Subject: Fixed-wing training UAV

Hello,

We train crews for large unmanned aircraft and need our own fixed-wing training UAV. Students must taxi it, take it off from mown grass or tarmac, fly long circuits and land it on its wheels. We would take 60 a year.

It should cruise at 120 km/h and stay up for 4 hours with only the camera aboard. On other flights it carries up to 8 kg of payload, which we can split into two loads, and may then take less fuel. Empty, it should weigh no more than 20 kg, so that two people can lift it. Our hangar door passes a span of 3.6 m. On the road it stands on its wheels in a van bay 2.8 m long, 1.2 m wide and 1 m high. Two people should have it rigged in 15 minutes.

Students land hard: plan for a sink rate of 1.5 m/s at full mass, and for pull-ups of 4 g. It works from -10 to 40 °C and stands in the sun between flights. Petrol and mains power are at hand at every strip.

The instructor on the ground and the autopilot must each be able to stop the motor alone, within a second. One dead battery must not bring the aircraft down. It has to work with our 2.4 GHz hand sets and 900 MHz ground station, and carry our survey camera: 84 x 60 x 46 mm, with a lens 40 mm across and 28 mm long that looks straight down.

The maker is a light-engineering firm with casting, moulding, machining, sheet metal, printing, joinery, plastics forming and electronics, in house or close by. It buys composite tube, strip and sheet, but lays up no skins itself.

Regards,
Head of flight training

# The design

**What the flights ask**

1. *Mass and loads.* I set take-off at 28 kg: 16 empty, 8 payload, 4 fuel. At 1.5 m/s I estimate 610 N on a main tyre, with up to 0.8 x 610 = 490 N sideways. At 4 g each wing lifts 28 x 9.81 x 4 / 2 = 550 N. The nose spring gives 320 N at full stroke; I add 0.8 of that as drag, about 256 N.

2. *Petrol, not batteries.* At 120 km/h I estimate 39 N of drag, 1.3 kW, or 2 kW at the shaft. Four hours take 8 kWh: 40 kg of cells at 0.2 kWh/kg, but 4.8 kg of petrol at 0.6 kg/kWh. A bought 60 cc opposed twin of 4.5 kW drives a 520 mm propeller directly. Its 305 mm pitch advances 38 m/s at 7,500 rpm; cruise needs 33.

**A shape that balances and fits the van**

3. *One fuselage, engine in front.* A pusher between two booms would hang the tail on the wings, so each rigging would also make boom joints. In front, 2 kg of engine 0.7 m ahead of the balance point nearly offsets a 1.1 kg tail 1.45 m behind it.

4. *Loads at the balance point.* The 9 L tank is centred 131.5 mm behind the leading edge. The payload is split, 4.3 kg at x 150 and 3.7 kg at x -440, so its centre lies at -123. Neither moves the balance much. The fore load takes the camera's place.

5. *Two fins.* Together they have 0.136 m². One fin of that area and 243 mm chord would stand 560 mm above the tail, about 1.1 m from the ground. Two end at 817 mm.

6. *Wings that plug in.* A one-piece wing is too long for the van. Each 1,473 mm panel slides onto two carbon tubes. The main one, 35 x 31, bears 550 N x 0.72 m / 1,619 mm³ = 245 MPa at 4 g. Four M6 thumb screws under the top lid hold the panels. Chords of 380 to 330 mm give 1.14 m², or 240 N/m² at 28 kg.

**Skins without laminating**

7. *Plywood where length matters.* Formed ABS would be easy, but over a panel it grows 1,473 x 0.00008 x 38 K = 4.5 mm in the sun, while the carbon spar caps hardly grow. So hull and wings have 1 mm birch plywood and the tailplane 0.8 mm. Plywood bends one way only, so the hull runs straight between a joint and two darts. ABS remains on the hatch, door, fins and control surfaces; hinge lugs far from a surface's middle get more end play.

8. *A printed cowl.* It curves both ways, which plywood can't. At 60 a year an injection mould wouldn't pay, so it is sintered in PA12 in four parts, bonded into two shells.

9. *A light tail cone.* Four 8 mm spruce stringers stand free for 219 mm and buckle at 700 N (π² x 10,000 x 341 / 219²). Full elevator puts an estimated 200 N in one.

**Engine shake and student landings**

10. *Soft mount.* Four aluminium stand-offs sit in rubber isolators in a 9 mm plywood firewall. A 10 mm plate ties their feet together and spares the engine's lugs. The throttle servo stays on the firewall side of the rubber.

11. *Tricycle gear.* A tailwheel would suit the propeller, but a nosewheel keeps a student's landing straight. The tips clear the ground by 135 mm, and by almost 100 with the nose spring fully in.

12. *Main bow.* One 6 mm leaf of 7075-T6, 70 mm wide at its root, bears 610 N x 238 mm / 420 mm³ = 346 MPa where a leg begins. The bolt holes leave 57 mm of width, so up to 480 MPa there if the plywood plate above gives, which is about where 7075-T6 yields. That leaves no margin, so the leaf must be wider at the bolts. The worse wheel bearing takes 490 x 62.5 / 20 + 305 = 1.8 kN, against a rating of 2.36.

13. *Nose leg.* A 12 mm steel rod slides in a 16 mm aluminium tube against a spring of 11 N/mm. Both run dry, since grease would hold grit.

**Controls, power and the stop**

14. *One servo type, seven times:* 1.1 N m continuous, 3.2 at stall. With a hinge coefficient of 0.25 at 120 km/h:

| Axis | Needs, N m | Has, N m |
|---|---|---|
| Aileron | 1.1 | 1.8 |
| Elevator | 1.0 | 1.4 |
| Rudder | 0.2 | 1.4 |
| Steering, parked at 28 kg, at full lock | 0.5 | 1.2 |

15. *Two packs in parallel.* Seven stalled servos draw 28 A. Two 20 A packs feed them through ideal diodes; one alone, with the five flight servos stalled and the avionics on, would give 5 x 4 + 1.4 = 21.4 A, over its 20, so stronger packs are needed. In flight everything but the ignition takes 2.7 A, so one 9.6 Ah pack lasts 3.5 hours.

16. *Stop.* A third pack feeds the ignition through a board that closes only while autopilot and receiver both send long pulses. Either opens it in 0.1 s. The second flight pack stands by for the third, through the other pole of the ignition switch and an ideal diode on that board, so every stop cuts both. If the third pack dies, the flight packs bear 2.7 + 1.1 = 3.8 A, and their 19.2 Ah last 5 hours.

17. *Leads and fuel.* Looms pass the bulkheads at the sides, and the tail's servo leads run in a conduit. Each wing has one electrical plug; the left also has two air hoses. Petrol goes through a header tank, and the bays from the firewall to bulkhead 5 drain through the belly, except the main bow's. A 9 mm gate holds the full tank in a 9 g nose-over: 7.4 kg x 9 x 9.81 = 650 N. That bends it with 325 x 75 / 648 = 38 MPa, against about 45 for birch plywood along its face grain.

**Making**

- Laser: plywood frames and skins, ABS webs and surface skins, laminate horns and lugs, aluminium plates, foam. Slots and tabs place the frames; skins are bent afterwards.
- Saw: spruce strips, laminate sleeves.
- Vacuum forming: hatch and fin skins, open shapes that leave the former.
- Sintering: cowl, tail saddle. Rotational moulding: tank.
- Turning and milling: stand-offs, spinner, hubs, axles, nose leg. Routing: beech propeller.
- Bought: engine, silencers, servos, carbon, bearings, tyres, packs, radios, autopilot.

**Assembly and service**

1. Build the nose strut and servos on the firewall; bond it into the frame of floors, bulkheads and longerons.
2. Close the skins round the frame, then bond in the joiner sleeves.
3. Fit the main bow, nose fork and wheels.
4. Slide the tank in through the hatch and screw its gate on; add camera, switches and packs.
5. Fit ignition, engine, silencers and cowl, then propeller and spinner.
6. Bolt on tailplane and fins; slide on the wings, screw them fast, plug them in, then close lid and hatch.

The hatch comes off with four screws and the lid with six. A side door reaches the switches.

**Check against the brief**

- 60 a year: not shown; the hours for each aircraft must be worked out against the maker's. The tank needs a mould, the skins need simple formers.
- 4 h at 120 km/h: to be tested. The estimate uses 6.5 of 9 L.
- 8 kg payload: places and balance met when it is split 4.3 to 3.7 kg: the balance point lies at most 115 mm behind the leading edge, the neutral point near 89 + 0.4 x 0.23 / 1.14 x 1,420 = 204; a heavy load in one bay alone would upset the balance. At 16 kg empty, 4 kg of fuel remain.
- Empty mass under 20 kg: to be weighed. I plan on 16; the plywood may bring it near 18, which leaves only 2 kg of fuel beside a full payload.
- Span 3.6 m: met, 3.24 over the lamps.
- Van bay: met with the wings off and stood beside the fuselage; 2.50 long, 1.03 wide over the rudder links, 0.82 high.
- Rigging in 15 minutes, take-off from mown grass: to be tested.
- 4 g: to be proof-loaded.
- 1.5 m/s landing: to be drop-tested. With full sideways drift as well, the bow sees about 690 MPa, where 7075-T6 breaks at about 570, and at least takes a set. Light-aircraft rules ask for less at once: 1.33 times the weight on the two main wheels, with a third of the weight pushing one of them outward. That is 183 N up and 91 N outward, 298 mm below the leaf: (183 x 238 + 91 x 298) / 420 = 168 MPa. The leaf bears that, but the drifting landing stays open: the leaf must be made thicker or wider, and I have yet to ask you how much drift to plan for. A bow that has taken a set must be replaced before the next flight. In the nose leg, the rubber ring that catches the last 5 mm of stroke adds to the spring's 320 N; how much, and whether the leg bears it, must be worked out before release.
- Cold, heat and sun: to be tested; the fins' ABS may ripple over their frames' windows.
- Motor stop: the spark ends in 0.1 s; how long the propeller then turns is to be tested. Out of range the receiver holds its last pulse, so a lost hand set alone doesn't stop the engine. While the aircraft taxis, that could drive a turning propeller into someone, so whenever airspeed and satellite speed are both under 10 m/s, the autopilot is set to end its own pulses as soon as the receiver reports the loss. The wing needs about 13 m/s to carry even 16 kg, so a lost hand set doesn't stop the engine in flight. Nor does it on a take-off run above 10 m/s, or on the ground in a headwind above 10 m/s, even at a standstill. There the danger to people remains until the instructor has the autopilot end its pulses from the ground station, which is to be tested too. To close that gap the autopilot needs a switch that senses weight on the wheels, which isn't in the model yet. The setting is to be tested.
- One dead battery: met in steady flight for all three packs, but not with five servos stalled on one; a flight pack lost at take-off leaves 3.5 h, less in the cold. With nothing behind it, a dead ignition pack would stop the engine and leave only a glide; with the second flight pack standing by, 5 h remain. The autopilot reads all three packs. The change-over, and the radios while a flight pack feeds the ignition, are to be tested.
- Camera: met; the lens ends inside the belly, over a 52 mm port.
- Radios: the bands match; pairing and range are to be tested.
- Still open: the engine's roll passes a resonance near 3,700 rpm, an estimate to be tested. If it shakes too hard there, the isolators need another hardness.

design.py (build123d, millimetres) builds the pieces and their assembly, and ends with product, the parts list, where each made piece names the folder of its shop programs. Its other words: bodies: what moves as one, the first standing still; joins: how the copies of a body hold; joints: a tree, each at 0 in the pose drawn; stops: copies that meet at the end of a range; loops: pins that close a linkage; rolls: how it runs on the floor; springs: their two ends; cables: drawn only; order: each copy with the way it comes from, and how far; show: about six seconds of the product at work; along: threaded on before the wire is fixed; bends: pressed aside as the other moves; carries: the load of its use; yearly: how many are made in a year; spec: the ratings, loads, sizes and flows of such a product; drives: what moves each axis; tools: tool points with their payload; balances: it walks, flies, swims or balances. Part 1 of 6:

FILE: design.py
"""Fixed-wing training UAV: petrol twin in the nose, plug-in high wing, twin fins, tricycle gear."""
from functools import cache
from math import asin, atan, atan2, cos, degrees, hypot, pi, radians, sin, sqrt, tan

from build123d import *

# x runs forward from the wing's leading edge, y to the left wing, z up from the floor.

LEFT, RIGHT = 1, -1
UPPER, LOWER = 1, -1
SIDES = (LEFT, RIGHT)
BOND = 0.15  # glue line between a skin and what lies in it
JOINT = 0.09  # each of two skins ends so far short of their bonded seam
SEAM = 0.5  # gap round the lid and the door
PLY, THICK_PLY, HARD_PLY, BLOCK_PLY = 3, 6, 9, 12
PLAY = 0.2  # of tabs and slots
CUTTER_R = 3  # inside corners of routed openings
PLUG_WAY, LEAD_BUSH = 12, 14  # a hole that a servo plug passes, and the bush that lines it
CLEAR = {2: 2.1, 2.2: 2.5, 3: 3.4, 4: 4.5, 5: 5.5, 6: 6.6, 8: 8.2}  # clearance holes
PILOT = {2.2: 1.6}  # for tapping screws
PITCH = {3: 0.5, 4: 0.7, 5: 0.8, 6: 1, 8: 1.25}
RUN = 0.05  # play of turned fits, off the shaft
LOW = (Align.CENTER, Align.CENTER, Align.MIN)
MIDDLE = (Align.CENTER, Align.CENTER, Align.CENTER)
HIGH = (Align.CENTER, Align.CENTER, Align.MAX)

# Hull and hatch are sealed against petrol, inside and out, with two-pack polyurethane paint
HULL_WALL = 1
HULL_W = 130  # half width at the knuckle, from the firewall to the tail cone
KNUCKLE, CORNER_R, HOOP_R = 420, 18, 36  # the hoop is the top of the hull between hatch and cowl
LEAN, CROWN = 1.1, 1.5  # degrees by which the sides lean in from the knuckle, and top and belly fall away from the seam
HULL_TAIL, HULL_END, HULL_JOINT, HULL_FRONT, HULL_NOSE = -1600, -1580, -560, 434, 450  # the tail cone has skins of its own behind the joint
DARTS, DART_W = {LOWER: -323, UPPER: -129}, 0.6  # plywood bends one way only, so belly and top change their slope at a dart, which is glued shut on a bulkhead
HATCH_X, SILL, HATCH_SEAM = (20, 394), 492, 1
HATCH = [(HATCH_X[0], 601, CORNER_R), (100, 587, 28), (200, 569, 34), (HATCH_X[1], 539.5, HOOP_R)]  # x, top, corner radius
HULL = {  # x and size, straight from each to the next
    "half width": [(HULL_TAIL, 37), (HULL_JOINT, HULL_W), (HULL_NOSE, HULL_W)],
    "belly": [(HULL_TAIL, 488), (HULL_JOINT, 313), (DARTS[LOWER], 295), (HULL_NOSE, 301)],
    "top": [(HULL_TAIL, 546), (HULL_JOINT, 608), (DARTS[UPPER], 618), HATCH[0][:2], HATCH[-1][:2], (HULL_NOSE, 531)],
    "knuckle": [(HULL_TAIL, 515), (HULL_JOINT, KNUCKLE), (HULL_NOSE, KNUCKLE)],
}
HATCH_SCREWS, HATCH_SCREW_Z, HATCH_SCREW_HOLE = (60, 300), 470, 3.8  # wide holes let the hatch grow
LID_X, LID_W, LID_R, LID_T = (-545, -150), 80, 12, HULL_WALL  # top hatch over the avionics
LID_SCREWS, LID_SCREW_Y = (-180, -350, -510), 70
TAB_T, HATCH_TAB, COWL_TAB = 3, (12, 40, 6), (8, 22, 4)  # tapped tabs: width, length, hole from the end
TAB_CREASE = 5  # degrees between the cowl's halves at their split
DOOR_AT, DOOR_SIZE, DOOR_R, DOOR_T = (170, 378), (120, 80), 6, 1
DOOR_FRAME, DOOR_LEDGE = (160, 90), 6
DOOR_FITTINGS = (-24, 26)  # heights of hinges and turn buttons from the door's middle
LEAF, KNUCKLE_R, RIVET_X = (14, 9, 1), 1.7, 9.5  # door hinge
FRAME_GRIP = round(LEAF[2] + HULL_WALL + BOND + PLY, 2)
TURN_BUTTONS, DOOR_SWING = ("lower button", "upper button"), 174
BUTTON_X, BUTTON = 8, (20, 7, 2)  # turn button: pivot behind the door's edge; length, width, thickness

# Inside the fuselage
TAIL_FORMER, TAIL_BAYS = -1435, 4  # a stringer stands free for 219 and buckles at 700 N
BULKHEADS = {1: (HATCH_X[0], THICK_PLY), 2: (DARTS[UPPER], THICK_PLY), 3: (-229, THICK_PLY), 4: (DARTS[LOWER], THICK_PLY), 5: (HULL_JOINT + PLY / 2, PLY), 6: (HULL_JOINT - PLY / 2, PLY)}
BULKHEADS |= {6 + k: (round(HULL_JOINT + (TAIL_FORMER - HULL_JOINT) * k / TAIL_BAYS), PLY) for k in range(1, TAIL_BAYS + 1)}
JOINT_BULKHEADS = (5, 6)  # bonded face to face, one in each length of skin
FORMER_RIM, FORMER_R, FORMER_BAND, FORMER_WAY = 16, 40, 52, (21, 28, 26)  # bulkheads 7 to 9: the ring, its inside corners, its band under the top; the leads' windows: from the seam, under the top, height
FLOOR_Z, TRAY_Z, AFT_FLOOR_Z = 330, 344, 430
LONGERON, LONGERON_L, LONGERON_Z = 10, 795, (FLOOR_Z - 5, 439)
STRINGER, STRINGER_L, STRINGER_INSET = 8, 899, 18  # the longerons of the tail
SPLICES = {LOWER: (FLOOR_Z + 0.05, -236, -625), UPPER: (582, -312, -680)}  # underside, front and rear end; each carries 200 N from a stringer at full elevator
SPLICE_W = (12, 18, 6)  # at its front, in the middle, at its tail
SEAM_STRIPS = {"Nose keel": (LOWER, 182, 404), "Centre keel": (LOWER, -226, 118), "Tail keel": (LOWER, -1433.5, -326), "Spine": (UPPER, -1433.5, HULL_JOINT - PLY), "Deck strip": (UPPER, -146, 17)}
SEAM_STRIP_H = 8
CORNER_BLOCK, SILL_TAB, FLOOR_TAB = (16, 44), (34, 56), (70, 44)  # at the firewall: side, length; from and to, up the firewall; y, width
DRAINS, DRAIN_Y, DRAIN_D = (-336, -214, -114, 36, 390), 10, 8  # on each side of the keel: let spilt petrol and its vapour out of every bay from the firewall to bulkhead 5, except the main bow's between bulkheads 3 and 4
CONDUIT, CONDUIT_L = (14, 1), 900
CABLE_HOLE, CABLE_Y, CABLE_Z = 14, 116, (385, 470)
TANK_WAY, TANK_FLOOR_W = (202, 197), 200  # through bulkheads 1 to 3: 5 of room at the tank's sides and top, for its scatter and its swelling in petrol
TANK_PACKING = (12, 2.5, 108, 208)  # foam on the front of bulkheads 2 and 3: thickness, squeeze, half width, height
DOUBLER = [(14, 505), (14, 568), (-90, 592), (-340, 592), (-400, 591), (-400, 572), (-340, 540), (-250, 505)]
SILL_LIP = 5  # the sills stand so far up inside the hatch
TANK, TANK_X, TANK_R, TANK_WALL = (290, 192, 189), -131.5, 20, 3  # 9 litres under the vent, at the centre of gravity
TANK_BEADS, TANK_BEAD = (-40, 50), (14, 4)  # grooves round it that stiffen its flats: radius, depth
TANK_NECK, TANK_BORE = (44, 14, 140), 25  # diameter, length, height over the floor
GATE, GATE_Z, GATE_SCREW, GATE_PAD = (234, 48), 421, (110, 415), (140, 40, 12)  # across bulkhead 1: holds the full tank at 9 g, 650 N
TANK_STOP_W = 80  # the aft floor's tongue, against which the gate's pad, squeezed by a fifth, presses the tank
STRAP_W, STRAP_T = 20, 1
PAYLOAD_FLOOR_W, TRAY_W, BEARERS = 246, 190, (96, 204)
AFT_BAY_X, AFT_WINDOWS, TIE_DOWNS = -440, ((-390, 104), (-499, 84)), (106, 156)  # windows over the avionics: x, length; width that the straps span, fore and aft
PAYLOAD_KG = (4.3, 3.7)  # 8 kg, shared between the fore and the aft bay so that its centre lies at the tank's
CAMERA, CAMERA_AT, LENS, CAMERA_PORT = (84, 60, 46), (150, 0), (40, 28), 52
BATTERY, BATTERY_X, BATTERY_PITCH, PAD, PAD_T = (76, 44, 44), 282, 48, 20, 4
CELL_R, XT30 = 10.5, (14, 10.2, 5.2)  # 21700 cells; the pack's plug
HEADER, HEADER_AT, HEADER_INLET = (42, 76), (150, 85), -26
SWITCH_Y, SWITCH_PITCH, SWITCH_BRACKET = -88, 34, (112, 66, 24, 1.5)  # bracket: length, height, foot, thickness
SWITCH_HOLE, SWITCH_PIVOT, SWITCH_THROW, SWITCH_TAGS = 12.2, 8, 13, (16, 10)
BOARD_T, BOARD_POST, BOARD_MARGIN = 1.6, 8, 4.5
POWER_BOARD, POWER_BOARD_AT = (116, 90), (-396, 0)
CUTOFF_BOARD, CUTOFF_BOARD_AT = (76, 62), (363, -83)
AVIONICS = {"Autopilot": ((62, 82, 19), (-505, 0)), "Receiver": ((46, 24, 12), (-490, -72)), "Telemetry radio": ((52, 28, 12), (-490, 72)), "Airspeed sensor": ((24, 20, 12), (-380, 74))}
FILLER_AT, VENT_AT, VENT_SPOUT = (90, 455), (60, 60), 20  # the spout lets an overflow drip clear of the belly
GPS_X, COMPASS_X, AERIAL_X, LEAD_Y = -1090, -816, -315, 10
GPS, COMPASS = (44, 14), (36, 12)
VH_PITCH, XT30_PITCH, MICRO_FIT_PITCH = 3.96, 5, 3
CHANNELS = ("camera", "cut-off", "left rudder", "elevator", "right rudder", "throttle", "steering", "left wing", "right wing")
PLUGS = {  # the middles of the connectors
    "Power board": {"pack 1": (36.5, 1), "pack 2": (49.5, 1), "avionics": (36, -17.6), "autopilot": (-50, -11), **{name: (-43 + 8.5 * k, 15) for k, name in enumerate(CHANNELS)}},
    "Cut-off board": {"ignition pack": (-21, -15), "ignition": (21, -17), "autopilot": (-25, 17.6), "receiver": (6, 17.6)},
}

# Nose: firewall, engine, cowl and nose leg share the down-thrust. Origin: the thrust line at the firewall's front face
DOWN_THRUST = 4
NOSE = Location((420, 0, 416), (0, DOWN_THRUST, 0))
COWL_WALL, COWL_SPLIT, CHEEK_Z = 1, -3, 3
COWL = [  # x, half width, top, bottom, upper and lower corner radius, swell of the cheeks, degrees by which the sides lean in
    (-30, 132.5, 124.5, -131, 37, 20, 0, 1.65),
    (3, 132.5, 121.5, -130, 37, 20, 0, 1.65),
    (30, 130, 119, -128, 42, 22, 4, 1.65),
    (72, 124, 116, -126, 48, 24, 20, 1.65),
    (130, 115, 112, -122, 54, 28, 42, 1.65),
    (185, 106, 106, -118, 56, 30, 52, 1.65),
    (225, 95, 96, -114, 54, 32, 49, 1.65),
    (255, 82, 80, -94, 48, 40, 39, 2.5),
    (273, 67, 63, -68, 44, 44, 28, 6),
    (282, 53, 50, -52, 42, 42, 10, 7),
    (286, 43, 43, -43, 41, 36, 0, 7),
    (289, 36, 38, -38, 35, 31, -7, 7),
]
COWL_X = (-30, 286)
COWL_LAP = (30, 250)  # each shell is sintered in a left and a right part, bonded on this lap and filled
COWL_STATIONS = [COWL_X[0], -15, 0, 15, 30, 50, 70, 90, 110, 130, 150, 170, 190, 208, 224, 238, 250, 260, 268, 273, 277, 280, 282, 284, COWL_X[1]]
CHEEK = {UPPER: (63, 7), LOWER: (53, 4)}  # height at which a cheek has half its swell, and how square its shoulder is
HUB_OPENING = 91
INLET = (88, 10, 46, 70, 14)  # y, z, width, height, corner radius
SILENCER_WINDOW = (72, 122, 88, 24)  # y, length, width, corner radius; each is centred along its silencer
OUTLET = (172, 0, 84, 70, 14)  # under the carburettor: cooling air and spilt petrol leave here, and a finger reaches the choke
LEG_SLOT = (30, 26)  # reach and width of the lower cowl's slot for the nose leg
COWL_SCREWS, COWL_TOP_SCREW = (67, 15, -26, -90), (-3.7, 65)  # into nuts in the firewall's edge
COWL_NUT, COWL_NUT_HOLE = (4.5, 10, 8, 0.6), 4.6  # shank, length, head, its thickness
CHEEK_SCREWS = (24, 76, 128, 180, 232)
BAFFLE_X, BAFFLE_Y, BAFFLE_Z = 228, 40, -40
# Engine
MOUNT_X, MOUNT_LUG, MOUNT_HOLES = 124, 6, (70, 66)
CYLINDER_X, STAGGER, PORT_Y, PORT_Z, PORT_BOLTS = 182, 6, 70, 38, 36
SILENCER, SILENCER_Z, SILENCER_SET_BACK, STACK = (92, 62, 36), 52, {LEFT: 22, RIGHT: 14}, (20, 54, 7, -8, -18)  # stack: diameter, height, lean, place from the port
THROTTLE_Z, THROTTLE_Y, THROTTLE_ARM, THROTTLE_SERVO_X, THROTTLE_SWING = -60, -24, 18, 52, 75
THROTTLE_BRACKET, THROTTLE_TONGUE = (76, 34), 26  # reach from the firewall, height
CHOKE_Z, CHOKE_Y, CHOKE_ARM, CHOKE_SWING = -85, 17, 24, 75
# Two stepped isolators line each hole of the firewall, so that no metal meets the wood; the engine's roll on them peaks at about 3,700 rpm, well under cruise, and squeezes a collar by under a third
RUBBER, RUBBER_COLLAR, RUBBER_SQUEEZE = (22, 8, 4), (16, 4), 0.5  # flange, bore, thickness; collar, its length
STANDOFF_D, STANDOFF_SPIGOT, MOUNT_WASHER = (12, 20), 8, (22, 5.3, 1.5)  # a stand-off swells from the isolators to its foot
STANDOFF_FOOT, STANDOFF_RECESS = (30, 3, 10), (24, 0.5)  # foot: diameter, rim, flare; recess: diameter, depth
ENGINE_PLATE_T, ENGINE_PLATE_OPENING = 10, 64
IGNITION, IGNITION_Y, IGNITION_Z = (26, 70, 40), -50, 74
HUB_FACE, HUB_PILOT, HUB_CIRCLE, HUB_NOSE = 289, 10, 29, 36  # propeller hub: 10 pilot, four M5 on 29
SPINNER_R, SPINNER_L, SPINNER_TIP, SPINNER_WALL, SPINNER_SLOT = 42, 102, 5, 1.5, (42, 31, 8)  # slot: width, top, corner radius
SPINNER_BORE, SPINNER_SEAT = 78, 95
BACKPLATE_T, BACKPLATE_RIM, PROP_WASHER = 4, 2, (42, 4)
PROP_R, PROP_PITCH, PROP_T = 260, 305, 24
BLADE = [(-18, 47, 40), (0, 50, 44), (18, 47, 40), (36, 38, 24), (58, 35, 13), (90, 38, 9), (130, 39, 7), (170, 37, 5.5), (210, 31, 4.2), (240, 24, 3.2), (PROP_R, 16, 2.6)]  # radius, chord, thickness

# Wing, in the left panel's frame: origin at the root's leading edge
WING_WALL = 1
ROOT_CHORD, TIP_CHORD, PANEL = 380, 330, 1473
WING_FOIL = (0.17, 0.02)  # thickness and camber over the chord
WING_Z, INCIDENCE, DIHEDRAL = 558, -1.5, LEAN
WING = Pos(0, HULL_W - (WING_Z - KNUCKLE) * tan(radians(LEAN)) + BOND, WING_Z) * Rot(DIHEDRAL, 0, 0) * Rot(0, -INCIDENCE, 0)
SWEEP = degrees(atan((ROOT_CHORD - TIP_CHORD) / PANEL))  # of the trailing edge
AILERON_Y, AILERON_GAP, AILERON_SHROUD = 1097, 2.5, 7
LAMP_AT, LAMP_STEM = (-92, 7), 10
PITOT_Y, PITOT_Z, PITOT_D, PITOT_REACH = 745, -5, 6, 80
PITOT_WAYS, PITOT_BORE, STATIC_PORT = {"total": (1.7, 26), "static": (-1.7, 14)}, 1.4, (30, 1)  # each bore's height, and its nipple's end behind the spar; ports: from the tip, diameter
# Inside the wing
TIP_RIB = 7
RIBS = {1: (HARD_PLY / 2, HARD_PLY), 2: (170, PLY), 3: (467, BLOCK_PLY), 4: (716, PLY), 5: (1030, PLY), 6: (1130, PLY), TIP_RIB: (PANEL - PLY / 2, PLY)}  # y, thickness
RIB_NAMES = {1: "Root rib", **{k: f"Rib R{k}" for k in range(2, TIP_RIB)}, TIP_RIB: "Tip plate"}
NOSE_STRIP = (2.2, 6, 6.5, 1448)  # behind the leading edge's seam: half its front face, half its height, its back from the edge, length
CRADLE, CRADLE_Y = (7, 13, 148), (84, 384)  # between the main sleeve and the spar: half its floor, half its height, length
SPAR_X, SPAR_T, CAP, CAP_L = -131, THICK_PLY, (12, 2), 1460
JOINERS = {"main": (-105, 9, 35, 2, 3), "rear": (-245, 7, 16, 1, 2)}  # x, z at the root, diameter, wall, rib at which it ends
JOINER_L, SLEEVE_PLAY, SLEEVE_WALL, FUSELAGE_SLEEVE_L = {"main": 1192, "rear": 589}, 0.2, 0.9, 253  # a joiner lies between two foam pads, which take up 4 of scatter
WING_BOLTS, WING_PLUG_X, PITOT_HOSE_X, ROOT_LINE = (-200, -285), -157, -178, 6  # all under the lid
HOSE_WAY, AIR_HOSE = 10, 4  # for the total and the static hose, 2 x 4, one over the other
THUMB_SCREW = (6, 16, 12, 10, 24, 5)  # DIN 464: thread, length, collar, its height, head, its height

# Tail
TAIL_WALL, FIN_WALL = 0.8, 0.75
TAIL_NOSE, TAIL_TENON = (5, 12), 5  # the leading edge's moulding: as far as it shows, with its tongue under the skins; height of a rib's tenon in the spar
TAIL_X, TAIL_Z, TAIL_CHORD, TAIL_HALF = -1445, 554, 243, 468
TAIL_FOIL = (0.10, 0)
TAIL_INCIDENCE, TAIL_PIVOT = INCIDENCE - 1, -1560  # the wing is rigged one degree nose-up against the tailplane
TAIL = Pos(TAIL_PIVOT, 0, TAIL_Z) * Rot(0, -TAIL_INCIDENCE, 0) * Pos(TAIL_X - TAIL_PIVOT, 0, 0)
TAIL_END = TAIL_X - TAIL_CHORD
TAIL_SHROUD, FIN_SHROUD = 4, 7.3  # the fixed skins end so far ahead of the tail's hinges
FIN_TOP, RUDDER_Z, FIN_HALF = 817, 614, 6.85
FIN = [(TAIL_END, FIN_TOP, 2), (-1512, FIN_TOP, 22), (-1432, 556, 20), (-1440, 510, 8), (-1497, 488, 3), (TAIL_END, 538, 73)]  # corner, and the width of the rounding along the edge that follows it
FIN_SCREWS = [(-1592, TAIL_Z + 18), (-1592, TAIL_Z - 18), (-1489, TAIL_Z)]
RUDDER_SERVO_X = -1542
# Inside the tail
END_PLATE_T, END_PLATE_SCREWS = 4, (-55, -146)  # its screws into the end rib lie on the chord, beside those of the fin
END_RIB_Y = TAIL_HALF - HARD_PLY / 2
FIN_FACE = FIN_HALF + 0.08  # with room for the formed skin's scatter and its paint
FIN_Y = TAIL_HALF + BOND + END_PLATE_T + FIN_FACE
TAIL_TUBE, TAIL_RIBS, TAIL_LEAD_X = (-70, 16, 1), (170, 320), -98  # tube: x, diameter, wall
TAIL_TUBE_L = 944
TAIL_BOLTS, TAIL_BOLT_Y, TAIL_BOLT_SEAT = (-33, -118), 22, 8
SADDLE_Z, SADDLE_CUT, INSERT_TOP = 528, 539, -14
SADDLE_EDGE = (42, 537, 12)  # of the tail cone's skin, square to its corner: y, z, degrees
ELEVATOR_SERVO_X, SERVO_PLATE_BED, FIN_LEAD = -1492, 0.5, (-1558, 606)

# Control surfaces: hinge along y, nose toward +x, horn toward -z
SURFACE_WALL, SURFACE_SEAM, WIRE, WIRE_POINT, LUG_T, LUG_PLAY = 0.5, 0.6, 2, 0.5, 2, 0.3
WEB_X, WEB_T = -7, 2  # a slotted web places the ribs and the horn; it is ABS, to grow with the skins
AILERON_SECTION, TAIL_SECTION = (92, 15.5), (78, 6.5)  # hinge to trailing edge, nose radius
HINGE_X = TAIL_END + TAIL_SECTION[0]
LUGS = {AILERON_SECTION: (4.5, 3.5, 19, 9, 5), TAIL_SECTION: (3, 2.3, 8.5, 4.8, 3.5)}  # eye radius, half neck, hinge to spar, half shoulder, half tongue
LUG_TONGUE = 9
HORN_REACH, HORN_X, HORN_ROOT, HORN_T, HORN_EYE = {AILERON_SECTION: 35, TAIL_SECTION: 29}, -3, (-25, -5), 3, 4.5
LUG_GROWTH = 0.003  # a surface's skin grows so much against its spar in 38 K


def lug_play(y):
    """End play on each side of the lug that stands y from the surface's middle."""
    return round(LUG_PLAY + LUG_GROWTH * abs(y), 1)


def beside(y):
    """The rib next to that lug."""
    return y + (LUG_T / 2 + lug_play(y) + PLY / 2) * (1 if y <= 0 else -1)


SURFACES = {  # section, span, lugs, the rib that carries the horn
    "aileron": (AILERON_SECTION, 746, (-310, 0, 310), beside(0)),
    "elevator": (TAIL_SECTION, 930, (-400, -130, 130, 400), 50),
    "rudder": (TAIL_SECTION, FIN_TOP - RUDDER_Z - 1, (-70, 0, 85), beside(-70)),
}

AILERON_THROWS, ELEVATOR_THROW, RUDDER_THROW, STEERING = [-15, 20], 20, 25, 30

# Standard servo: case 40.4 x 20, ear holes at 49.5 x 10, 25-tooth spline of 5.9
SERVO_CASE, SERVO_UP, SERVO_DOWN, SERVO_MID, SERVO_EARS, SERVO_HOLES = (40.4, 20), 10, 26.7, -10.1, (54.5, 2.5), (49.5, 10)
SERVO_ARM, SERVO_ARM_Z, SERVO_PLATE = 22, (14, 17), (66, 34)
LEAD_NOTCH = (3.3, 4.4)  # at both ends of a window, for the lead on its way in: depth, width
BALL_R, BALL_NECK, LINK_L, LINK_THREAD = 3.25, 5, 20, 12  # ball link M3: centre to each face, centre to the shank's end, thread depth
ROD_L = 71  # ball to ball, for ailerons, rudders and steering

# Landing gear
MAIN_X = -276
MAIN_TYRE, NOSE_TYRE = (125, 42), (110, 36)  # diameter, width
RIM_R, RIM_FLANGE, HUB_W, HUB_CORE, HUB_DISH = 28, (33, 2.5), 32, 28, 25
HUB_HOLES, HUB_SHOULDER = (6, 19.5, 7), 25  # count, radius, diameter
# Landing at 1.5 m/s and 28 kg, a main tyre bears 610 N (350 MPa in the bow) and, as the bow spreads, drags inward with up to 490 N: at most 1.8 kN on a bearing and 230 MPa in the journal
BEARING, INNER_RING, BEARING_CORNER = (12, 28, 8), 15, 0.3  # 6001, static rating 2.36 kN; what bears on its inner ring; its corner radius
BOW_T, BOW_R, BOW_FLAT, BOW_TOP, BOW_W, BOW_BOLTS = 6, 206, 92, 301, (70, 36), (36, 124)
BOW_Y = BOW_FLAT + BOW_R + BOW_T
AXLE_REACH, AXLE_COLLAR, AXLE_STUD = 26, (19, 6, 17), 17  # bow to the wheel's middle; collar: diameter, length, flats
GEAR_PLATE_W, GEAR_TAB = 230, 50
# Nose leg, along z in the nose's frame
LEG_X, LEG_D, PISTON_D, STROKE, TRAIL = 14, 16, 12, 25, 9
LEG_Z, PISTON_Z, PIN_Z, PIN_D = (-150, 106), (-226, -9), -86, 4
# The rod runs dry in a PTFE-lined bush at the tube's mouth and in a guide ring on its own head, 130 apart: it slides at any drag up to its load
LEG_BORE, LEG_FOOT, ROD_BUSH = 12.5, 17, (14, 12, 20, 1)  # the tube's bore and its outside below the collar; bush: seat, length, flange, wall
GUIDE_RING = (8, 10, 2)  # the rod's spigot, the length that bears, the roof on which the spring stands
BUFFER, BUFFER_SQUEEZE = (18, 12), 5  # rubber ring on the piston rod, for the end of the stroke: diameter, length
BLOCK_Z, BLOCK_T, BLOCK_BOLTS, BLOCK_EAR, BUSH = (-100, -22), 12, 37, 6, (19, 22, 2)  # bush: seat, flange, flange thickness
BUSH_BORE, PIN_HOLE = 16.2, 4.03  # the bush closes when pressed in; the guide pin slides in, in retaining compound
# The nose wheel bears 40 N empty and 63 N at 28 kg; the spring gives 44 to 320 N over the stroke
LEG_COLLAR, PLUG_L, SPRING = (20, 3), 12, (11.4, 2.2, 27, 105)  # spring: outside, wire, coils, free length
TILLER, TILLER_T, TILLER_ANGLE, TILLER_HUB = 30, 10, 20, 12
TILLER_EARS, TILLER_SLIT, TILLER_PINCH = (18, 16), 3, 12.5  # the clamp, which holds 8 N m: reach and width of its ears, slit, screw from the axis
SOCKET_D, SOCKET_L, SOCKET_SCREWS, SOCKET_FRONT, CROWN_T = 20, 45, (7, 25), (12, 10), 12  # the rib that takes the screws: reach, width
FORK_Y, FORK_D, FORK_ROD, FORK_STUD, FORK_FLAT, FORK_EYE, BRACE_Z, BRACE_T = 25.5, 10, 8, 6, 4, 8, -300, 4
FORK_SEAT = 9  # each leg stands so deep in the crown, so that its thread only clamps


# ---------------------------------------------------------------- outer forms

def read(rows, x):
    """The row at x, on a smooth curve through the rows that never overshoots them."""
    k = min(max(sum(r[0] <= x for r in rows) - 1, 0), len(rows) - 2)
    rate = lambda i, c: (rows[i + 1][c] - rows[i][c]) / (rows[i + 1][0] - rows[i][0])

    def slope(i, c):
        p, q = rate(max(i - 1, 0), c), rate(min(i, len(rows) - 2), c)
        return 2 * p * q / (p + q) if p * q > 0 else 0

    h = rows[k + 1][0] - rows[k][0]
    t = (x - rows[k][0]) / h
    return [(1 + 2 * t) * (1 - t) ** 2 * rows[k][c] + t * (1 - t) ** 2 * h * slope(k, c) + t * t * (3 - 2 * t) * rows[k + 1][c] + t * t * (t - 1) * h * slope(k + 1, c) for c in range(1, len(rows[0]))]


def straight(points, x):
    """The size at x, on straight lines through the points."""
    k = min(max(sum(p[0] <= x for p in points) - 1, 0), len(points) - 2)
    (x0, a), (x1, b) = points[k:k + 2]
    return a + (b - a) * (x - x0) / (x1 - x0)


def spaced(a, b, count):
    return [a + (b - a) * k / (count - 1) for k in range(count)]


def halve(test, low, high):
    """The value between low and high at which test stops being true."""
    for _ in range(40):
        low, high = ((low + high) / 2, high) if test((low + high) / 2) else (low, (low + high) / 2)
    return low


def spline(points):
    return Edge.make_spline([Vector(p) for p in points], parameters=spaced(0, 1, len(points)))


def lines(*points):
    return [Edge.make_line(a, b) for a, b in zip(points, points[1:])]


def strip(outer, inner):
    """The section of a wall, from the edges of its two faces."""
    return Wire([*outer, *lines(outer[-1] @ 1, inner[-1] @ 1), *inner[::-1], *lines(inner[0] @ 0, outer[0] @ 0)])


def hatch_row(x):
    """Half width, belly, top, knuckle, upper and lower corner radius."""
    top, r = read(HATCH, x)
    return HULL_W, straight(HULL["belly"], x), top, KNUCKLE, r, CORNER_R


def hull_row(x):
    """The same anywhere along the fuselage."""
    if HATCH_X[0] < x < HATCH_X[1]:
        return hatch_row(x)
    return *[straight(line, x) for line in HULL.values()], CORNER_R if x <= HATCH_X[0] else HOOP_R, CORNER_R


def hull_points(row, inset):
    """(y, z) round the left half of a section: keel, lower corner (3), knuckle, upper corner (3), top seam."""
    w, belly, top, knuckle, r_top, r_low = row
    lean, crown, halves = radians(LEAN), radians(CROWN), []
    for way, edge, r in ((LOWER, belly, r_low), (UPPER, top, r_top)):
        reach = abs(edge - knuckle) - r / cos(crown)
        y = (w - r / cos(lean) - reach * tan(lean)) / (1 - tan(lean) * tan(crown))
        z = knuckle + way * (reach - y * tan(crown))
        halves.append([(y + (r - inset) * cos(a), z + way * (r - inset) * sin(a)) for a in (lean, pi / 4, pi / 2 - crown)] + [(0, edge - way * inset / cos(crown))])
    return [*halves[0][::-1], (w - inset / cos(lean), knuckle), *halves[1]]


def hull_edges(x, inset, side=LEFT, past=0):
    """Half a section of the fuselage, carried past the seam by past."""
    p = [Vector(x, side * y, z) for y, z in hull_points(hull_row(x), inset)]
    p[0], p[8] = (a + (a - b).normalized() * past for a, b in ((p[0], p[1]), (p[8], p[7])))
    return [*lines(p[0], p[1]), Edge.make_three_point_arc(*p[1:4]), *lines(*p[3:6]), Edge.make_three_point_arc(*p[5:8]), *lines(p[7], p[8])]


def stations(x0, x1, step=30):
    return spaced(x0, x1, max(round((x1 - x0) / step), 4) + 1)


def kinks(x0, x1, *names):
    """From x0 to x1, by every station at which one of the hull's lines changes its slope."""
    return [x0, *sorted({x for name in names or HULL for x, _ in HULL[name] if x0 < x < x1}), x1]


def hull_half(x0, x1, side):
    return Solid.make_loft([strip(hull_edges(x, 0, side, -JOINT), hull_edges(x, HULL_WALL, side, -JOINT)) for x in kinks(x0, x1)], ruled=True)


def hull_room(x0, x1):
    """The section that fits inside the skins all the way from x0 to x1."""
    a, b = hull_row(x0), hull_row(x1)
    return min(a[0], b[0]), max(a[1], b[1]), min(a[2], b[2]), (a[3] + b[3]) / 2, max(a[4], b[4]), max(a[5], b[5])


def hull_face(half):
    """A whole section, flat, from the points of its left half."""
    edges = []
    for side in SIDES:
        p = [Vector(side * y, z) for y, z in half]
        edges += [*lines(p[0], p[1]), Edge.make_three_point_arc(*p[1:4]), *lines(*p[3:6]), Edge.make_three_point_arc(*p[5:8]), *lines(p[7], p[8])]
    return Face(Wire(edges))


def side_y(z, inset=0):
    """The flat side of the fuselage at height z."""
    return HULL_W - abs(z - KNUCKLE) * tan(radians(LEAN)) - inset


def deck_edges(x, inset, low):
    """The top of the fuselage, from height low on one side to the same on the other."""
    half = [(side_y(low, inset), low), *hull_points(hatch_row(x), inset)[5:]]
    p = [Vector(x, y, z) for y, z in half] + [Vector(x, -y, z) for y, z in half[-2::-1]]
    return [*lines(p[0], p[1]), Edge.make_three_point_arc(*p[1:4]), *lines(*p[3:6]), Edge.make_three_point_arc(*p[5:8]), *lines(p[7], p[8])]


@cache
def cowl_point(x, angle, way):
    """The cowl's outside at x, at an angle from the left end of the split."""
    w, top, bottom, r_top, r_low, swell, lean = read(COWL, x)
    high, r = (top - COWL_SPLIT, r_top) if way == UPPER else (COWL_SPLIT - bottom, r_low)

    def inside(d):
        y, z = d * abs(cos(angle)), d * sin(angle)
        y, z = y + z * tan(radians(lean)) - w + r, z + y * tan(radians(CROWN)) - high + r
        return hypot(max(y, 0), max(z, 0)) < r

    d = halve(inside, 0, 300)
    shoulder, power = CHEEK[way]
    return Vector(x, d * cos(angle) * (1 + swell / w / (1 + abs(d * sin(angle) / shoulder) ** power)), COWL_SPLIT + way * d * sin(angle))


def cowl_normal(x, angle, way):
    along = cowl_point(x + 0.2, angle, way) - cowl_point(x - 0.2, angle, way)
    across = cowl_point(x, min(angle + 0.02, pi), way) - cowl_point(x, max(angle - 0.02, 0), way)
    return across.cross(along).normalized() * way


def cowl_points(x, inset, way):
    points = []
    for angle in spaced(0, pi, 81):
        ahead = x + inset * cowl_normal(x, angle, way).X
        p = cowl_point(ahead, angle, way) - cowl_normal(ahead, angle, way) * inset
        points.append(Vector(x, p.Y, p.Z if 0 < angle < pi - 1e-6 else COWL_SPLIT + way * JOINT))
    return points


def cowl_at(x, z=None, y=None):
    """Point and normal on the cowl's left side at height z, or on its top at y."""
    way = LOWER if z is not None and z < COWL_SPLIT else UPPER
    angle = halve(lambda a: cowl_point(x, a, way).Y > y if z is None else way * (cowl_point(x, a, way).Z - z) < 0, 0, pi / 2)
    return cowl_point(x, angle, way), cowl_normal(x, angle, way)


def cowl_half(way):
    return Solid.make_loft([strip([spline(cowl_points(x, 0, way))], [spline(cowl_points(x, COWL_WALL, way))]) for x in COWL_STATIONS])


def foil_point(chord, foil, way, t, inset=0):
    """(x, z) on a NACA four-digit section, t squared of the chord behind its nose."""
    def raw(t):
        s = t * t
        half = 5 * foil[0] * (0.2969 * t - 0.126 * s - 0.3516 * s ** 2 + 0.2843 * s ** 3 - 0.1036 * s ** 4)
        mean = foil[1] * (1 - ((s - 0.4) / (0.4 if s < 0.4 else 0.6)) ** 2)
        return Vector(-chord * s, chord * (mean + way * half))

    tangent = (raw(t + 1e-4) - raw(t - 1e-4)).normalized()
    p = raw(t) + Vector(-tangent.Y, tangent.X) * (way * inset)
    return p.X, p.Y


def foil_z(chord, foil, way, x, inset=0):
    return foil_point(chord, foil, way, halve(lambda t: foil_point(chord, foil, way, t, inset)[0] > x, 0, 1), inset)[1]


def foil_edge(chord, foil, way, y, inset=0, end=None, short=JOINT):
    """One face of a section, from the nose back to x = end, or until it is within short of the chord."""
    point = lambda t: foil_point(chord, foil, way, t, inset)
    first = halve(lambda t: way * point(t)[1] < short, -0.05, 0.1)
    last = halve(lambda t: way * point(t)[1] > short if end is None else point(t)[0] > end, 0.3, 1.1)
    return spline([(x, y, z) for x, z in map(point, spaced(first, last, 17))])


def skin_span(way, y):
    """Where a wing skin begins and ends, as t of foil_point. The upper one runs to the trailing edge; the lower one ends against its inside."""
    chord = chord_at(y)
    inner = lambda t: foil_point(chord, WING_FOIL, way, t, WING_WALL)
    clear = lambda t: foil_z(chord, WING_FOIL, UPPER, inner(t)[0], WING_WALL) - inner(t)[1] > 2 * JOINT
    return halve(lambda t: way * inner(t)[1] < JOINT, -0.05, 0.1), 1 if way == UPPER else halve(clear, 0.9, 1)


def wing_half(way):
    face = lambda y, inset: [spline([(x, y, z) for t in spaced(*skin_span(way, y), 17) for x, z in [foil_point(chord_at(y), WING_FOIL, way, t, inset)]])]
    return Solid.make_loft([strip(face(y, 0), face(y, WING_WALL)) for y in (0, PANEL)], ruled=True)


def foil_face(chord, foil, inset, end):
    """A rib's outline, flat: the section inside its skins, back to x = end."""
    upper, lower = (foil_edge(chord, foil, way, 0, inset, end, 0).rotate(Axis.X, -90) for way in (UPPER, LOWER))
    return Face(Wire([upper, *lines(upper @ 1, lower @ 1), lower]))


def chord_at(y):
    return ROOT_CHORD + (TIP_CHORD - ROOT_CHORD) * y / PANEL


def fin_wire(turn, inset, side, y=None):
    """The fin's outline where its edges have rounded over by turn degrees."""
    a, edges = radians(turn), []
    for (x0, z0, width), (x1, z1, _) in zip(FIN, FIN[1:] + FIN[:1]):
        along = Vector(x1 - x0, z1 - z0).normalized()
        wedge = inset * width / FIN_HALF
        step = wedge + (width - wedge) * sin(a) if x0 == x1 else inset + ((width - inset) * (1 - cos(a)) if a > 0 else a)
        edges.append((Vector(x0, z0) + Vector(along.Y, -along.X) * step, along))
    corners = [p + u * ((q - p).cross(v).Z / u.cross(v).Z) for (p, u), (q, v) in zip(edges[-1:] + edges, edges)]
    y = side * ((FIN_HALF - inset) * sin(a) if y is None else y)
    return Wire.make_polygon([(c.X, y, c.Y) for c in corners])


def fin_body(inset, side):
    """Half a fin; the room inside it runs on past the seam."""
    return Solid.make_loft([fin_wire(turn, inset, side) for turn in ((-25, 0) if inset else (degrees(asin(JOINT / FIN_HALF)),)) + (18, 36, 54, 72, 90)], ruled=True)


def wedge_angle(section):
    return asin((section[1] - SURFACE_WALL) / section[0])


def teardrop(section, inset=0, short=0):
    """The section of a control surface in the XZ plane: hinge at the origin, nose toward +x."""
    chord, r = section[0], section[1] - inset
    a = wedge_angle(section)
    flat = sqrt(chord ** 2 - (section[1] - SURFACE_WALL) ** 2) - short
    shoulder = Vector(-r * sin(a), 0, r * cos(a))
    tail = shoulder - Vector(cos(a), 0, sin(a)) * flat
    flip = lambda p: Vector(p.X, 0, -p.Z)
    return [*lines(tail, shoulder), Edge.make_three_point_arc(shoulder, (r, 0, 0), flip(shoulder)), *lines(flip(shoulder), flip(tail))]


def blade_section(x):
    """Round at the hub and flat-faced further out, at the pitch angle of its radius; z is the way of flight."""
    r, way = abs(x), -1 if x < 0 else 1
    chord, thick = read(BLADE, r)
    twist = min(atan2(PROP_PITCH, 2 * pi * r), radians(30)) * min(1, (r / 55) ** 1.5)
    pitch = Plane((x, 0, 0), x_dir=(0, way * cos(twist), sin(twist)), z_dir=(way, 0, 0))
    camber, points = 0.3 * sin(pi / 2 * min(r / 90, 1)) ** 2, []
    for a in spaced(0, 2 * pi, 25):
        u, v = way * cos(a), sin(a)
        points.append(pitch.from_local_coords((chord / 2 * u, thick * ((0.5 + camber * v) * v * (1 + camber * u) - camber))))
    return Wire([spline(points[:13]), spline(points[12:])])


def spinner_r(z):
    """The spinner's radius at z from its base."""
    return SPINNER_TIP + (SPINNER_R - SPINNER_TIP) * (1 - (z / SPINNER_L) ** 1.7)


def bow_width(run):
    """The bow's width, run along the spring from the end of its flat middle."""
    return BOW_W[0] + (BOW_W[1] - BOW_W[0]) * min(run / (pi / 2 * (BOW_R + BOW_T / 2)), 1)


# ---------------------------------------------------------------- places that pieces share

def frame(origin, z=(0, 0, 1), x=None):
    """A place whose z is given; x is squared up to it."""
    z = Vector(z).normalized()
    return Plane(origin, x_dir=x and Vector(x) - z * Vector(x).dot(z), z_dir=z).location


def across(at, side=RIGHT, flip="y"):
    """The place on the right that answers to one on the left, for a piece that is symmetric across its own flip axis."""
    if side == LEFT:
        return at
    plane, twin = Plane(at), lambda v: Vector(v.X, -v.Y, v.Z)
    return frame(twin(plane.origin), twin(plane.z_dir) * (-1 if flip == "z" else 1), twin(plane.x_dir) * (-1 if flip == "x" else 1))


def both(places, flip="y"):
    return [across(at, side, flip) for side in SIDES for at in places]


def spot(at, x=0, y=0, z=0):
    return (at * Pos(x, y, z)).position


def heading(at, x=0, y=0, z=1):
    return spot(at, x, y, z) - at.position


def grid(dx, dy):
    return [(x, y) for x in (-dx / 2, dx / 2) for y in (-dy / 2, dy / 2)]


def on_side(x, z, side=LEFT):
    """On the fuselage's side, z outward and x forward."""
    y = lambda x, z: hull_row(x)[0] - abs(z - hull_row(x)[3]) * tan(radians(LEAN))
    return across(frame((x, y(x, z), z), (y(x - 0.5, z) - y(x + 0.5, z), 1, y(x, z - 0.5) - y(x, z + 0.5)), (1, 0, 0)), side)


def on_top(x, y, way=UPPER):
    """On the fuselage's top or belly, z outward and x forward."""
    z = lambda x, y: hull_row(x)[2 if way == UPPER else 1] - way * abs(y) * tan(radians(CROWN))
    return frame((x, y, z(x, y)), Vector(z(x - 0.5, y) - z(x + 0.5, y), z(x, y - 0.5) - z(x, y + 0.5), 1) * way, (1, 0, 0))


FLIP = Rot(180, 0, 0)
FORWARD = frame((0, 0, 0), (1, 0, 0), (0, 1, 0))  # z forward, x to the left, y up
OUTBOARD = frame((0, 0, 0), (0, 1, 0), (1, 0, 0))  # z to the left, x forward
DOOR = on_side(*DOOR_AT, RIGHT)
DOOR_PIN = DOOR * Pos(DOOR_SIZE[0] / 2 + SEAM / 2, 0, KNUCKLE_R)
DOOR_RIVETS = [[DOOR_PIN * Pos(way * RIVET_X, y, LEAF[2] - KNUCKLE_R) for y in DOOR_FITTINGS] for way in (1, -1)]  # in the fuselage, in the door
BUTTONS = [DOOR * Pos(-DOOR_SIZE[0] / 2 - BUTTON_X, y, 0) for y in DOOR_FITTINGS]
HATCH_FIXINGS = [on_side(x, HATCH_SCREW_Z) for x in HATCH_SCREWS]
LID_RISE = degrees(atan((hull_row(LID_X[1])[2] - hull_row(LID_X[0])[2]) / (LID_X[1] - LID_X[0])))
LID = Pos(LID_SCREWS[1], 0, hull_row(LID_SCREWS[1])[2]) * Rot(0, -LID_RISE, 0)  # on its ridge
LID_ENDS = [x - LID_SCREWS[1] for x in LID_X]
LID_FIXINGS = [Rot(-CROWN, 0, 0) * Pos(x - LID_SCREWS[1], LID_SCREW_Y, 0) for x in LID_SCREWS]  # in the lid
LID_TABS = [LID * at * Pos(0, 0, -HULL_WALL - 0.1) * Rot(0, 0, 90) for at in LID_FIXINGS]
AERIAL = Pos(AERIAL_X - LID_SCREWS[1], 0, 0)  # in the lid
FILLER, VENT = on_side(*FILLER_AT), on_top(*VENT_AT, LOWER)
FLOOR = Pos(0, 0, FLOOR_Z + PLY)
TRAY = Pos(0, 0, TRAY_Z + PLY)
TANK_PLACE = FLOOR * Pos(TANK_X, 0, 0)
BUNG = TANK_PLACE * Pos(TANK[0] / 2 + TANK_NECK[1], 0, TANK_NECK[2]) * FORWARD
GATE_PLACE = Pos(BULKHEADS[1][0] + BULKHEADS[1][1] / 2, 0, 0)
GATE_FIXINGS = both([GATE_PLACE * Pos(0, *GATE_SCREW) * FORWARD])
SWITCH_PANEL = FLOOR * Pos(DOOR_AT[0], SWITCH_Y, 0)
SWITCH_HOLES = [frame((k * SWITCH_PITCH, 0, DOOR_AT[1] - FLOOR_Z - PLY), (0, -1, 0), (0, 0, 1)) for k in (-1, 0, 1)]
SWITCH_FEET = [(way * (SWITCH_BRACKET[0] / 2 - 7), -SWITCH_BRACKET[2] + 8) for way in (-1, 1)]
SWITCHES = {f"{name} switch": SWITCH_PANEL * at * Pos(0, 0, -SWITCH_BRACKET[3]) for name, at in zip(("servo", "avionics", "ignition"), SWITCH_HOLES)}
PACKS = [FLOOR * Pos(BATTERY_X, k * BATTERY_PITCH, PAD_T) for k in (1, 0, -1)]
BATTERY_STRAPS = [(BATTERY_X + (-1) ** k * BATTERY[0] / 5, at.position.Y) for k, at in enumerate(PACKS)]
HEADER_PLACE = FLOOR * Pos(*HEADER_AT, HEADER[0] / 2) * FORWARD
PICK_UP = TANK_PLACE * Pos(50 - TANK[0] / 2, 0, TANK_WALL + 6.3) * FORWARD
IGNITION_PLACE = NOSE * frame((0, IGNITION_Y, IGNITION_Z), (1, 0, 0), (0, 0, 1))
BOARDS = {"Power board": (TRAY * Pos(*POWER_BOARD_AT), POWER_BOARD), "Cut-off board": (FLOOR * Pos(*CUTOFF_BOARD_AT), CUTOFF_BOARD)}


def board_holes(size):
    return grid(size[0] - 2 * BOARD_MARGIN, size[1] - 2 * BOARD_MARGIN)


def tail_line(side, way, inward):
    """A straight run through bulkheads 5 to 10, inward of the corners (of the top seam, on side 0): z along it, origin at its middle."""
    ends = []
    for x in (HULL_JOINT, TAIL_FORMER):
        w, belly, top = hull_row(x)[:3]
        ends.append(Vector(x, side * (w - inward), top - inward if way == UPPER else belly + inward))
    return frame((ends[0] + ends[1]) / 2, ends[0] - ends[1], Vector(0, 0, 1).cross(ends[0] - ends[1]))


def crossing(at, x):
    """Where the z axis of a place passes x."""
    return at.position + heading(at) * ((x - at.position.X) / heading(at).X)


STRINGERS = [tail_line(side, way, STRINGER_INSET) for side in SIDES for way in (UPPER, LOWER)]
CONDUIT_LINE = tail_line(0, UPPER, 38)

# Cowl fixings, in the nose's frame, left side
COWL_FIXINGS = [frame(p + n * 0.1, n, (1, 0, 0)) for p, n in (*[cowl_at(-HARD_PLY / 2, z) for z in COWL_SCREWS], cowl_at(COWL_TOP_SCREW[0], y=COWL_TOP_SCREW[1]))]
COWL_TAB_FACE = [(down, min(CHEEK_Z - COWL_SPLIT - down, 0) * tan(radians(TAB_CREASE))) for down in (-COWL_TAB[2], CHEEK_Z - COWL_SPLIT, COWL_TAB[1] - COWL_TAB[2])]


def cheek_fixing(x):
    """The screw on the cowl's outside, and its tab inside, bridging the split."""
    p, n = cowl_at(x, CHEEK_Z)
    room = min((cowl_at(x + dx * n.Y, CHEEK_Z - down)[0] - p).dot(n) - out for dx in (-COWL_TAB[0] / 2, 0, COWL_TAB[0] / 2) for down, out in COWL_TAB_FACE)
    return frame(p + n * 0.1, n, (0, 0, -1)), frame(p + n * (room - COWL_WALL - 0.03), n, (0, 0, -1))


CHEEK_FIXINGS, CHEEK_TABS = zip(*map(cheek_fixing, CHEEK_SCREWS))
MOUNTS = [Pos(0, y, z) * FORWARD for y, z in grid(*MOUNT_HOLES)]
CYLINDERS = [Pos(CYLINDER_X + side * STAGGER, 0, 0) * Rot(0, 0, 90 - 90 * side) for side in SIDES]
PORTS = [Pos(CYLINDER_X + side * STAGGER, side * PORT_Y, PORT_Z) for side in SIDES]
SHAFT = NOSE * Pos(HUB_FACE, 0, 0) * FORWARD
HUB_BOLTS = [Rot(0, 0, 45 + 90 * k) * Pos(HUB_CIRCLE / 2, 0, 0) for k in range(4)]
LEG = NOSE * Pos(LEG_X, 0, 0)
SOCKET_TOP = LEG_Z[0] - ROD_BUSH[3] - STROKE - BUFFER[1] + BUFFER_SQUEEZE
CROWN_TOP = SOCKET_TOP - SOCKET_L
NOSE_AXLE_Z = (NOSE_TYRE[0] / 2 - spot(LEG, -TRAIL).Z) / cos(radians(DOWN_THRUST))
TILLER_Z = BLOCK_Z[1] + BLOCK_T / 2 + BUSH[2] + 0.2
TILLER_TIP = (TILLER * sin(radians(TILLER_ANGLE)), TILLER * cos(radians(TILLER_ANGLE)))
BLOCK_FIXINGS = [Pos(0, side * BLOCK_BOLTS / 2, z) * FORWARD for z in BLOCK_Z for side in SIDES]
BOW_FIXINGS = [(MAIN_X + x, y) for x, y in grid(*BOW_BOLTS)]
MAIN_AXLES = both([Pos(MAIN_X, BOW_Y, MAIN_TYRE[0] / 2) * OUTBOARD])

WHEELS = [*[at * Pos(0, 0, AXLE_REACH) for at in MAIN_AXLES], LEG * Pos(-TRAIL, 0, NOSE_AXLE_Z) * OUTBOARD]  # left, right, nose

# Wing
SLEEVE = {name: j[2] + SLEEVE_PLAY + 2 * SLEEVE_WALL for name, j in JOINERS.items()}
JOINER_LINES = {name: Pos(spot(WING, j[0], 0, j[1])) * OUTBOARD for name, j in JOINERS.items()}  # at the left root
SLEEVE_L = {name: round(RIBS[j[4]][0] + RIBS[j[4]][1] / 2 - 1) for name, j in JOINERS.items()}
CRADLE_TILT = Rot(-DIHEDRAL, 0, 0)  # the joiners lie level
WING_FIXINGS = [WING * Pos(x, -BOND, ROOT_LINE) * OUTBOARD for x in WING_BOLTS]
WING_PLUG, PITOT_HOSE = (WING * Pos(x, 0, ROOT_LINE) * OUTBOARD for x in (WING_PLUG_X, PITOT_HOSE_X))
PITOT = WING * Pos(0, PITOT_Y, PITOT_Z) * FORWARD
LAMP = WING * Pos(LAMP_AT[0], PANEL, LAMP_AT[1]) * OUTBOARD


def hinge_x(y, ahead=0):
    """The aileron's hinge line, or a line ahead of it, at y."""
    return -chord_at(y) + (AILERON_SECTION[0] + ahead) / cos(radians(SWEEP))


def wing_z(way, x, y, inset=0):
    return foil_z(chord_at(y), WING_FOIL, way, x, inset)


def cap_z(way, y):
    """The outer face of a spar cap, which runs straight from root to tip."""
    ends = [way * min(way * wing_z(way, SPAR_X + dx, end, WING_WALL + BOND / 2) for dx in (-CAP[0] / 2, CAP[0] / 2)) for end in (0, PANEL)]
    return ends[0] + (ends[1] - ends[0]) * y / PANEL


HINGE_Z = sum(wing_z(way, hinge_x(AILERON_Y), AILERON_Y) for way in (UPPER, LOWER)) / 2
HINGE_LINE = Pos(hinge_x(AILERON_Y), AILERON_Y, HINGE_Z) * Rot(0, 0, -SWEEP)  # in the panel
REAR_SPAR = HINGE_LINE * Pos(LUGS[AILERON_SECTION][2] + PLY / 2, 0, -HINGE_Z)
HINGES = {  # left side
    "aileron": WING * HINGE_LINE * Rot(0, -degrees(asin(HINGE_Z / AILERON_SECTION[0])), 0),
    "elevator": TAIL * Pos(HINGE_X - TAIL_X, 0, 0),
    "rudder": frame((HINGE_X, FIN_Y, FIN_TOP - SURFACES["rudder"][1] / 2), (0, -1, 0), (1, 0, 0)),
}
LUG_LINES = {**HINGES, "aileron": WING * HINGE_LINE}
TAIL_SPAR_X = HINGE_X - TAIL_X + LUGS[TAIL_SECTION][2]  # its rear face, in the tailplane
TAIL_FIXINGS = [(x, side * TAIL_BOLT_Y) for x in TAIL_BOLTS for side in SIDES]
TAIL_LEAD = Pos(TAIL_LEAD_X, 0, 0)


def surface_ribs(kind):
    _, span, lugs, horn_rib = SURFACES[kind]
    return sorted({-span / 2 + PLY / 2, span / 2 - PLY / 2, horn_rib, *map(beside, lugs)})


def horn_y(kind):
    return SURFACES[kind][3] + PLY / 2 + HORN_T / 2 + 0.05


def horn_ball(kind):
    return HINGES[kind] * Pos(HORN_X, horn_y(kind) + HORN_T / 2 + BALL_NECK, -HORN_REACH[SURFACES[kind][0]]) * OUTBOARD


def aileron_servo():
    """In the panel: let into the lower skin, a rod's length ahead of the horn."""
    ball = (WING.inverse() * horn_ball("aileron")).position
    x, y = ball.X + ROD_L, ball.Y - SERVO_ARM
    z = lambda dx, dy: wing_z(LOWER, x - SERVO_MID + dx, y + dy)
    return frame((x - SERVO_MID, y, z(0, 0)), (z(0.5, 0) - z(-0.5, 0), z(0, 0.5) - z(0, -0.5), -1), (-1, 0, 0)) * Pos(-SERVO_MID, 0, 0.02)


BALL_Z = SERVO_ARM_Z[1] + BALL_NECK
AILERON_SERVO = aileron_servo()
RUDDER_SERVO_Z = horn_ball("rudder").position.Z - SERVO_ARM
RUDDER_SERVO = frame((RUDDER_SERVO_X, FIN_FACE, RUDDER_SERVO_Z), (0, 1, 0), (-1, 0, 0))  # in the left fin
ELEVATOR_SERVO = on_side(ELEVATOR_SERVO_X, hull_row(ELEVATOR_SERVO_X)[3]) * Rot(0, 0, 180) * Pos(0, 0, 0.03)
TILLER_BALL = Pos(LEG_X + TILLER_TIP[0], TILLER_TIP[1], TILLER_Z + TILLER_T + BALL_NECK)
STEERING_SERVO = TILLER_BALL * Pos(-ROD_L, -SERVO_ARM, -BALL_Z)
SHELF_Z, SHELF_Y, SHELF_TONGUE = STEERING_SERVO.position.Z, 70, 24
THROTTLE = Pos(CYLINDER_X, THROTTLE_Y, THROTTLE_Z) * frame((0, 0, 0), (0, -1, 0), (0, 0, -1))
THROTTLE_BALL = THROTTLE * Pos(THROTTLE_ARM, 0, BALL_NECK)
THROTTLE_SERVO = Pos(THROTTLE_SERVO_X, THROTTLE_BALL.position.Y - BALL_Z, THROTTLE_BALL.position.Z + SERVO_ARM) * OUTBOARD
CHOKE = Pos(CYLINDER_X, CHOKE_Y, CHOKE_Z) * frame((0, 0, 0), (0, 1, 0), (0, 0, -1))
SERVO_FIXINGS = [(SERVO_MID + x, y) for x, y in grid(*SERVO_HOLES)]
LINKS = {  # servo, the side to which its arm points, the ball that it moves
    "left aileron": (WING * AILERON_SERVO, 90, horn_ball("aileron")),
    "right aileron": (across(WING * AILERON_SERVO), -90, across(horn_ball("aileron"))),
    "elevator": (ELEVATOR_SERVO, 90, horn_ball("elevator")),
    "left rudder": (Pos(0, FIN_Y, 0) * RUDDER_SERVO, 90, horn_ball("rudder")),
    "right rudder": (across(Pos(0, FIN_Y, 0) * RUDDER_SERVO), -90, across(horn_ball("rudder"))),
    "steering": (NOSE * STEERING_SERVO, 90, NOSE * TILLER_BALL),
    "throttle": (NOSE * THROTTLE_SERVO, 90, NOSE * THROTTLE_BALL),
}
ARMS = {name: servo * Rot(0, 0, turn) for name, (servo, turn, _) in LINKS.items()}
BALLS = {name: (ARMS[name] * Pos(SERVO_ARM, 0, BALL_Z), LINKS[name][2]) for name in LINKS}
RODS = {name: 2 * round(((a.position - b.position).length - 2 * LINK_L + 1.3 * LINK_THREAD) / 2) for name, (a, b) in BALLS.items()}
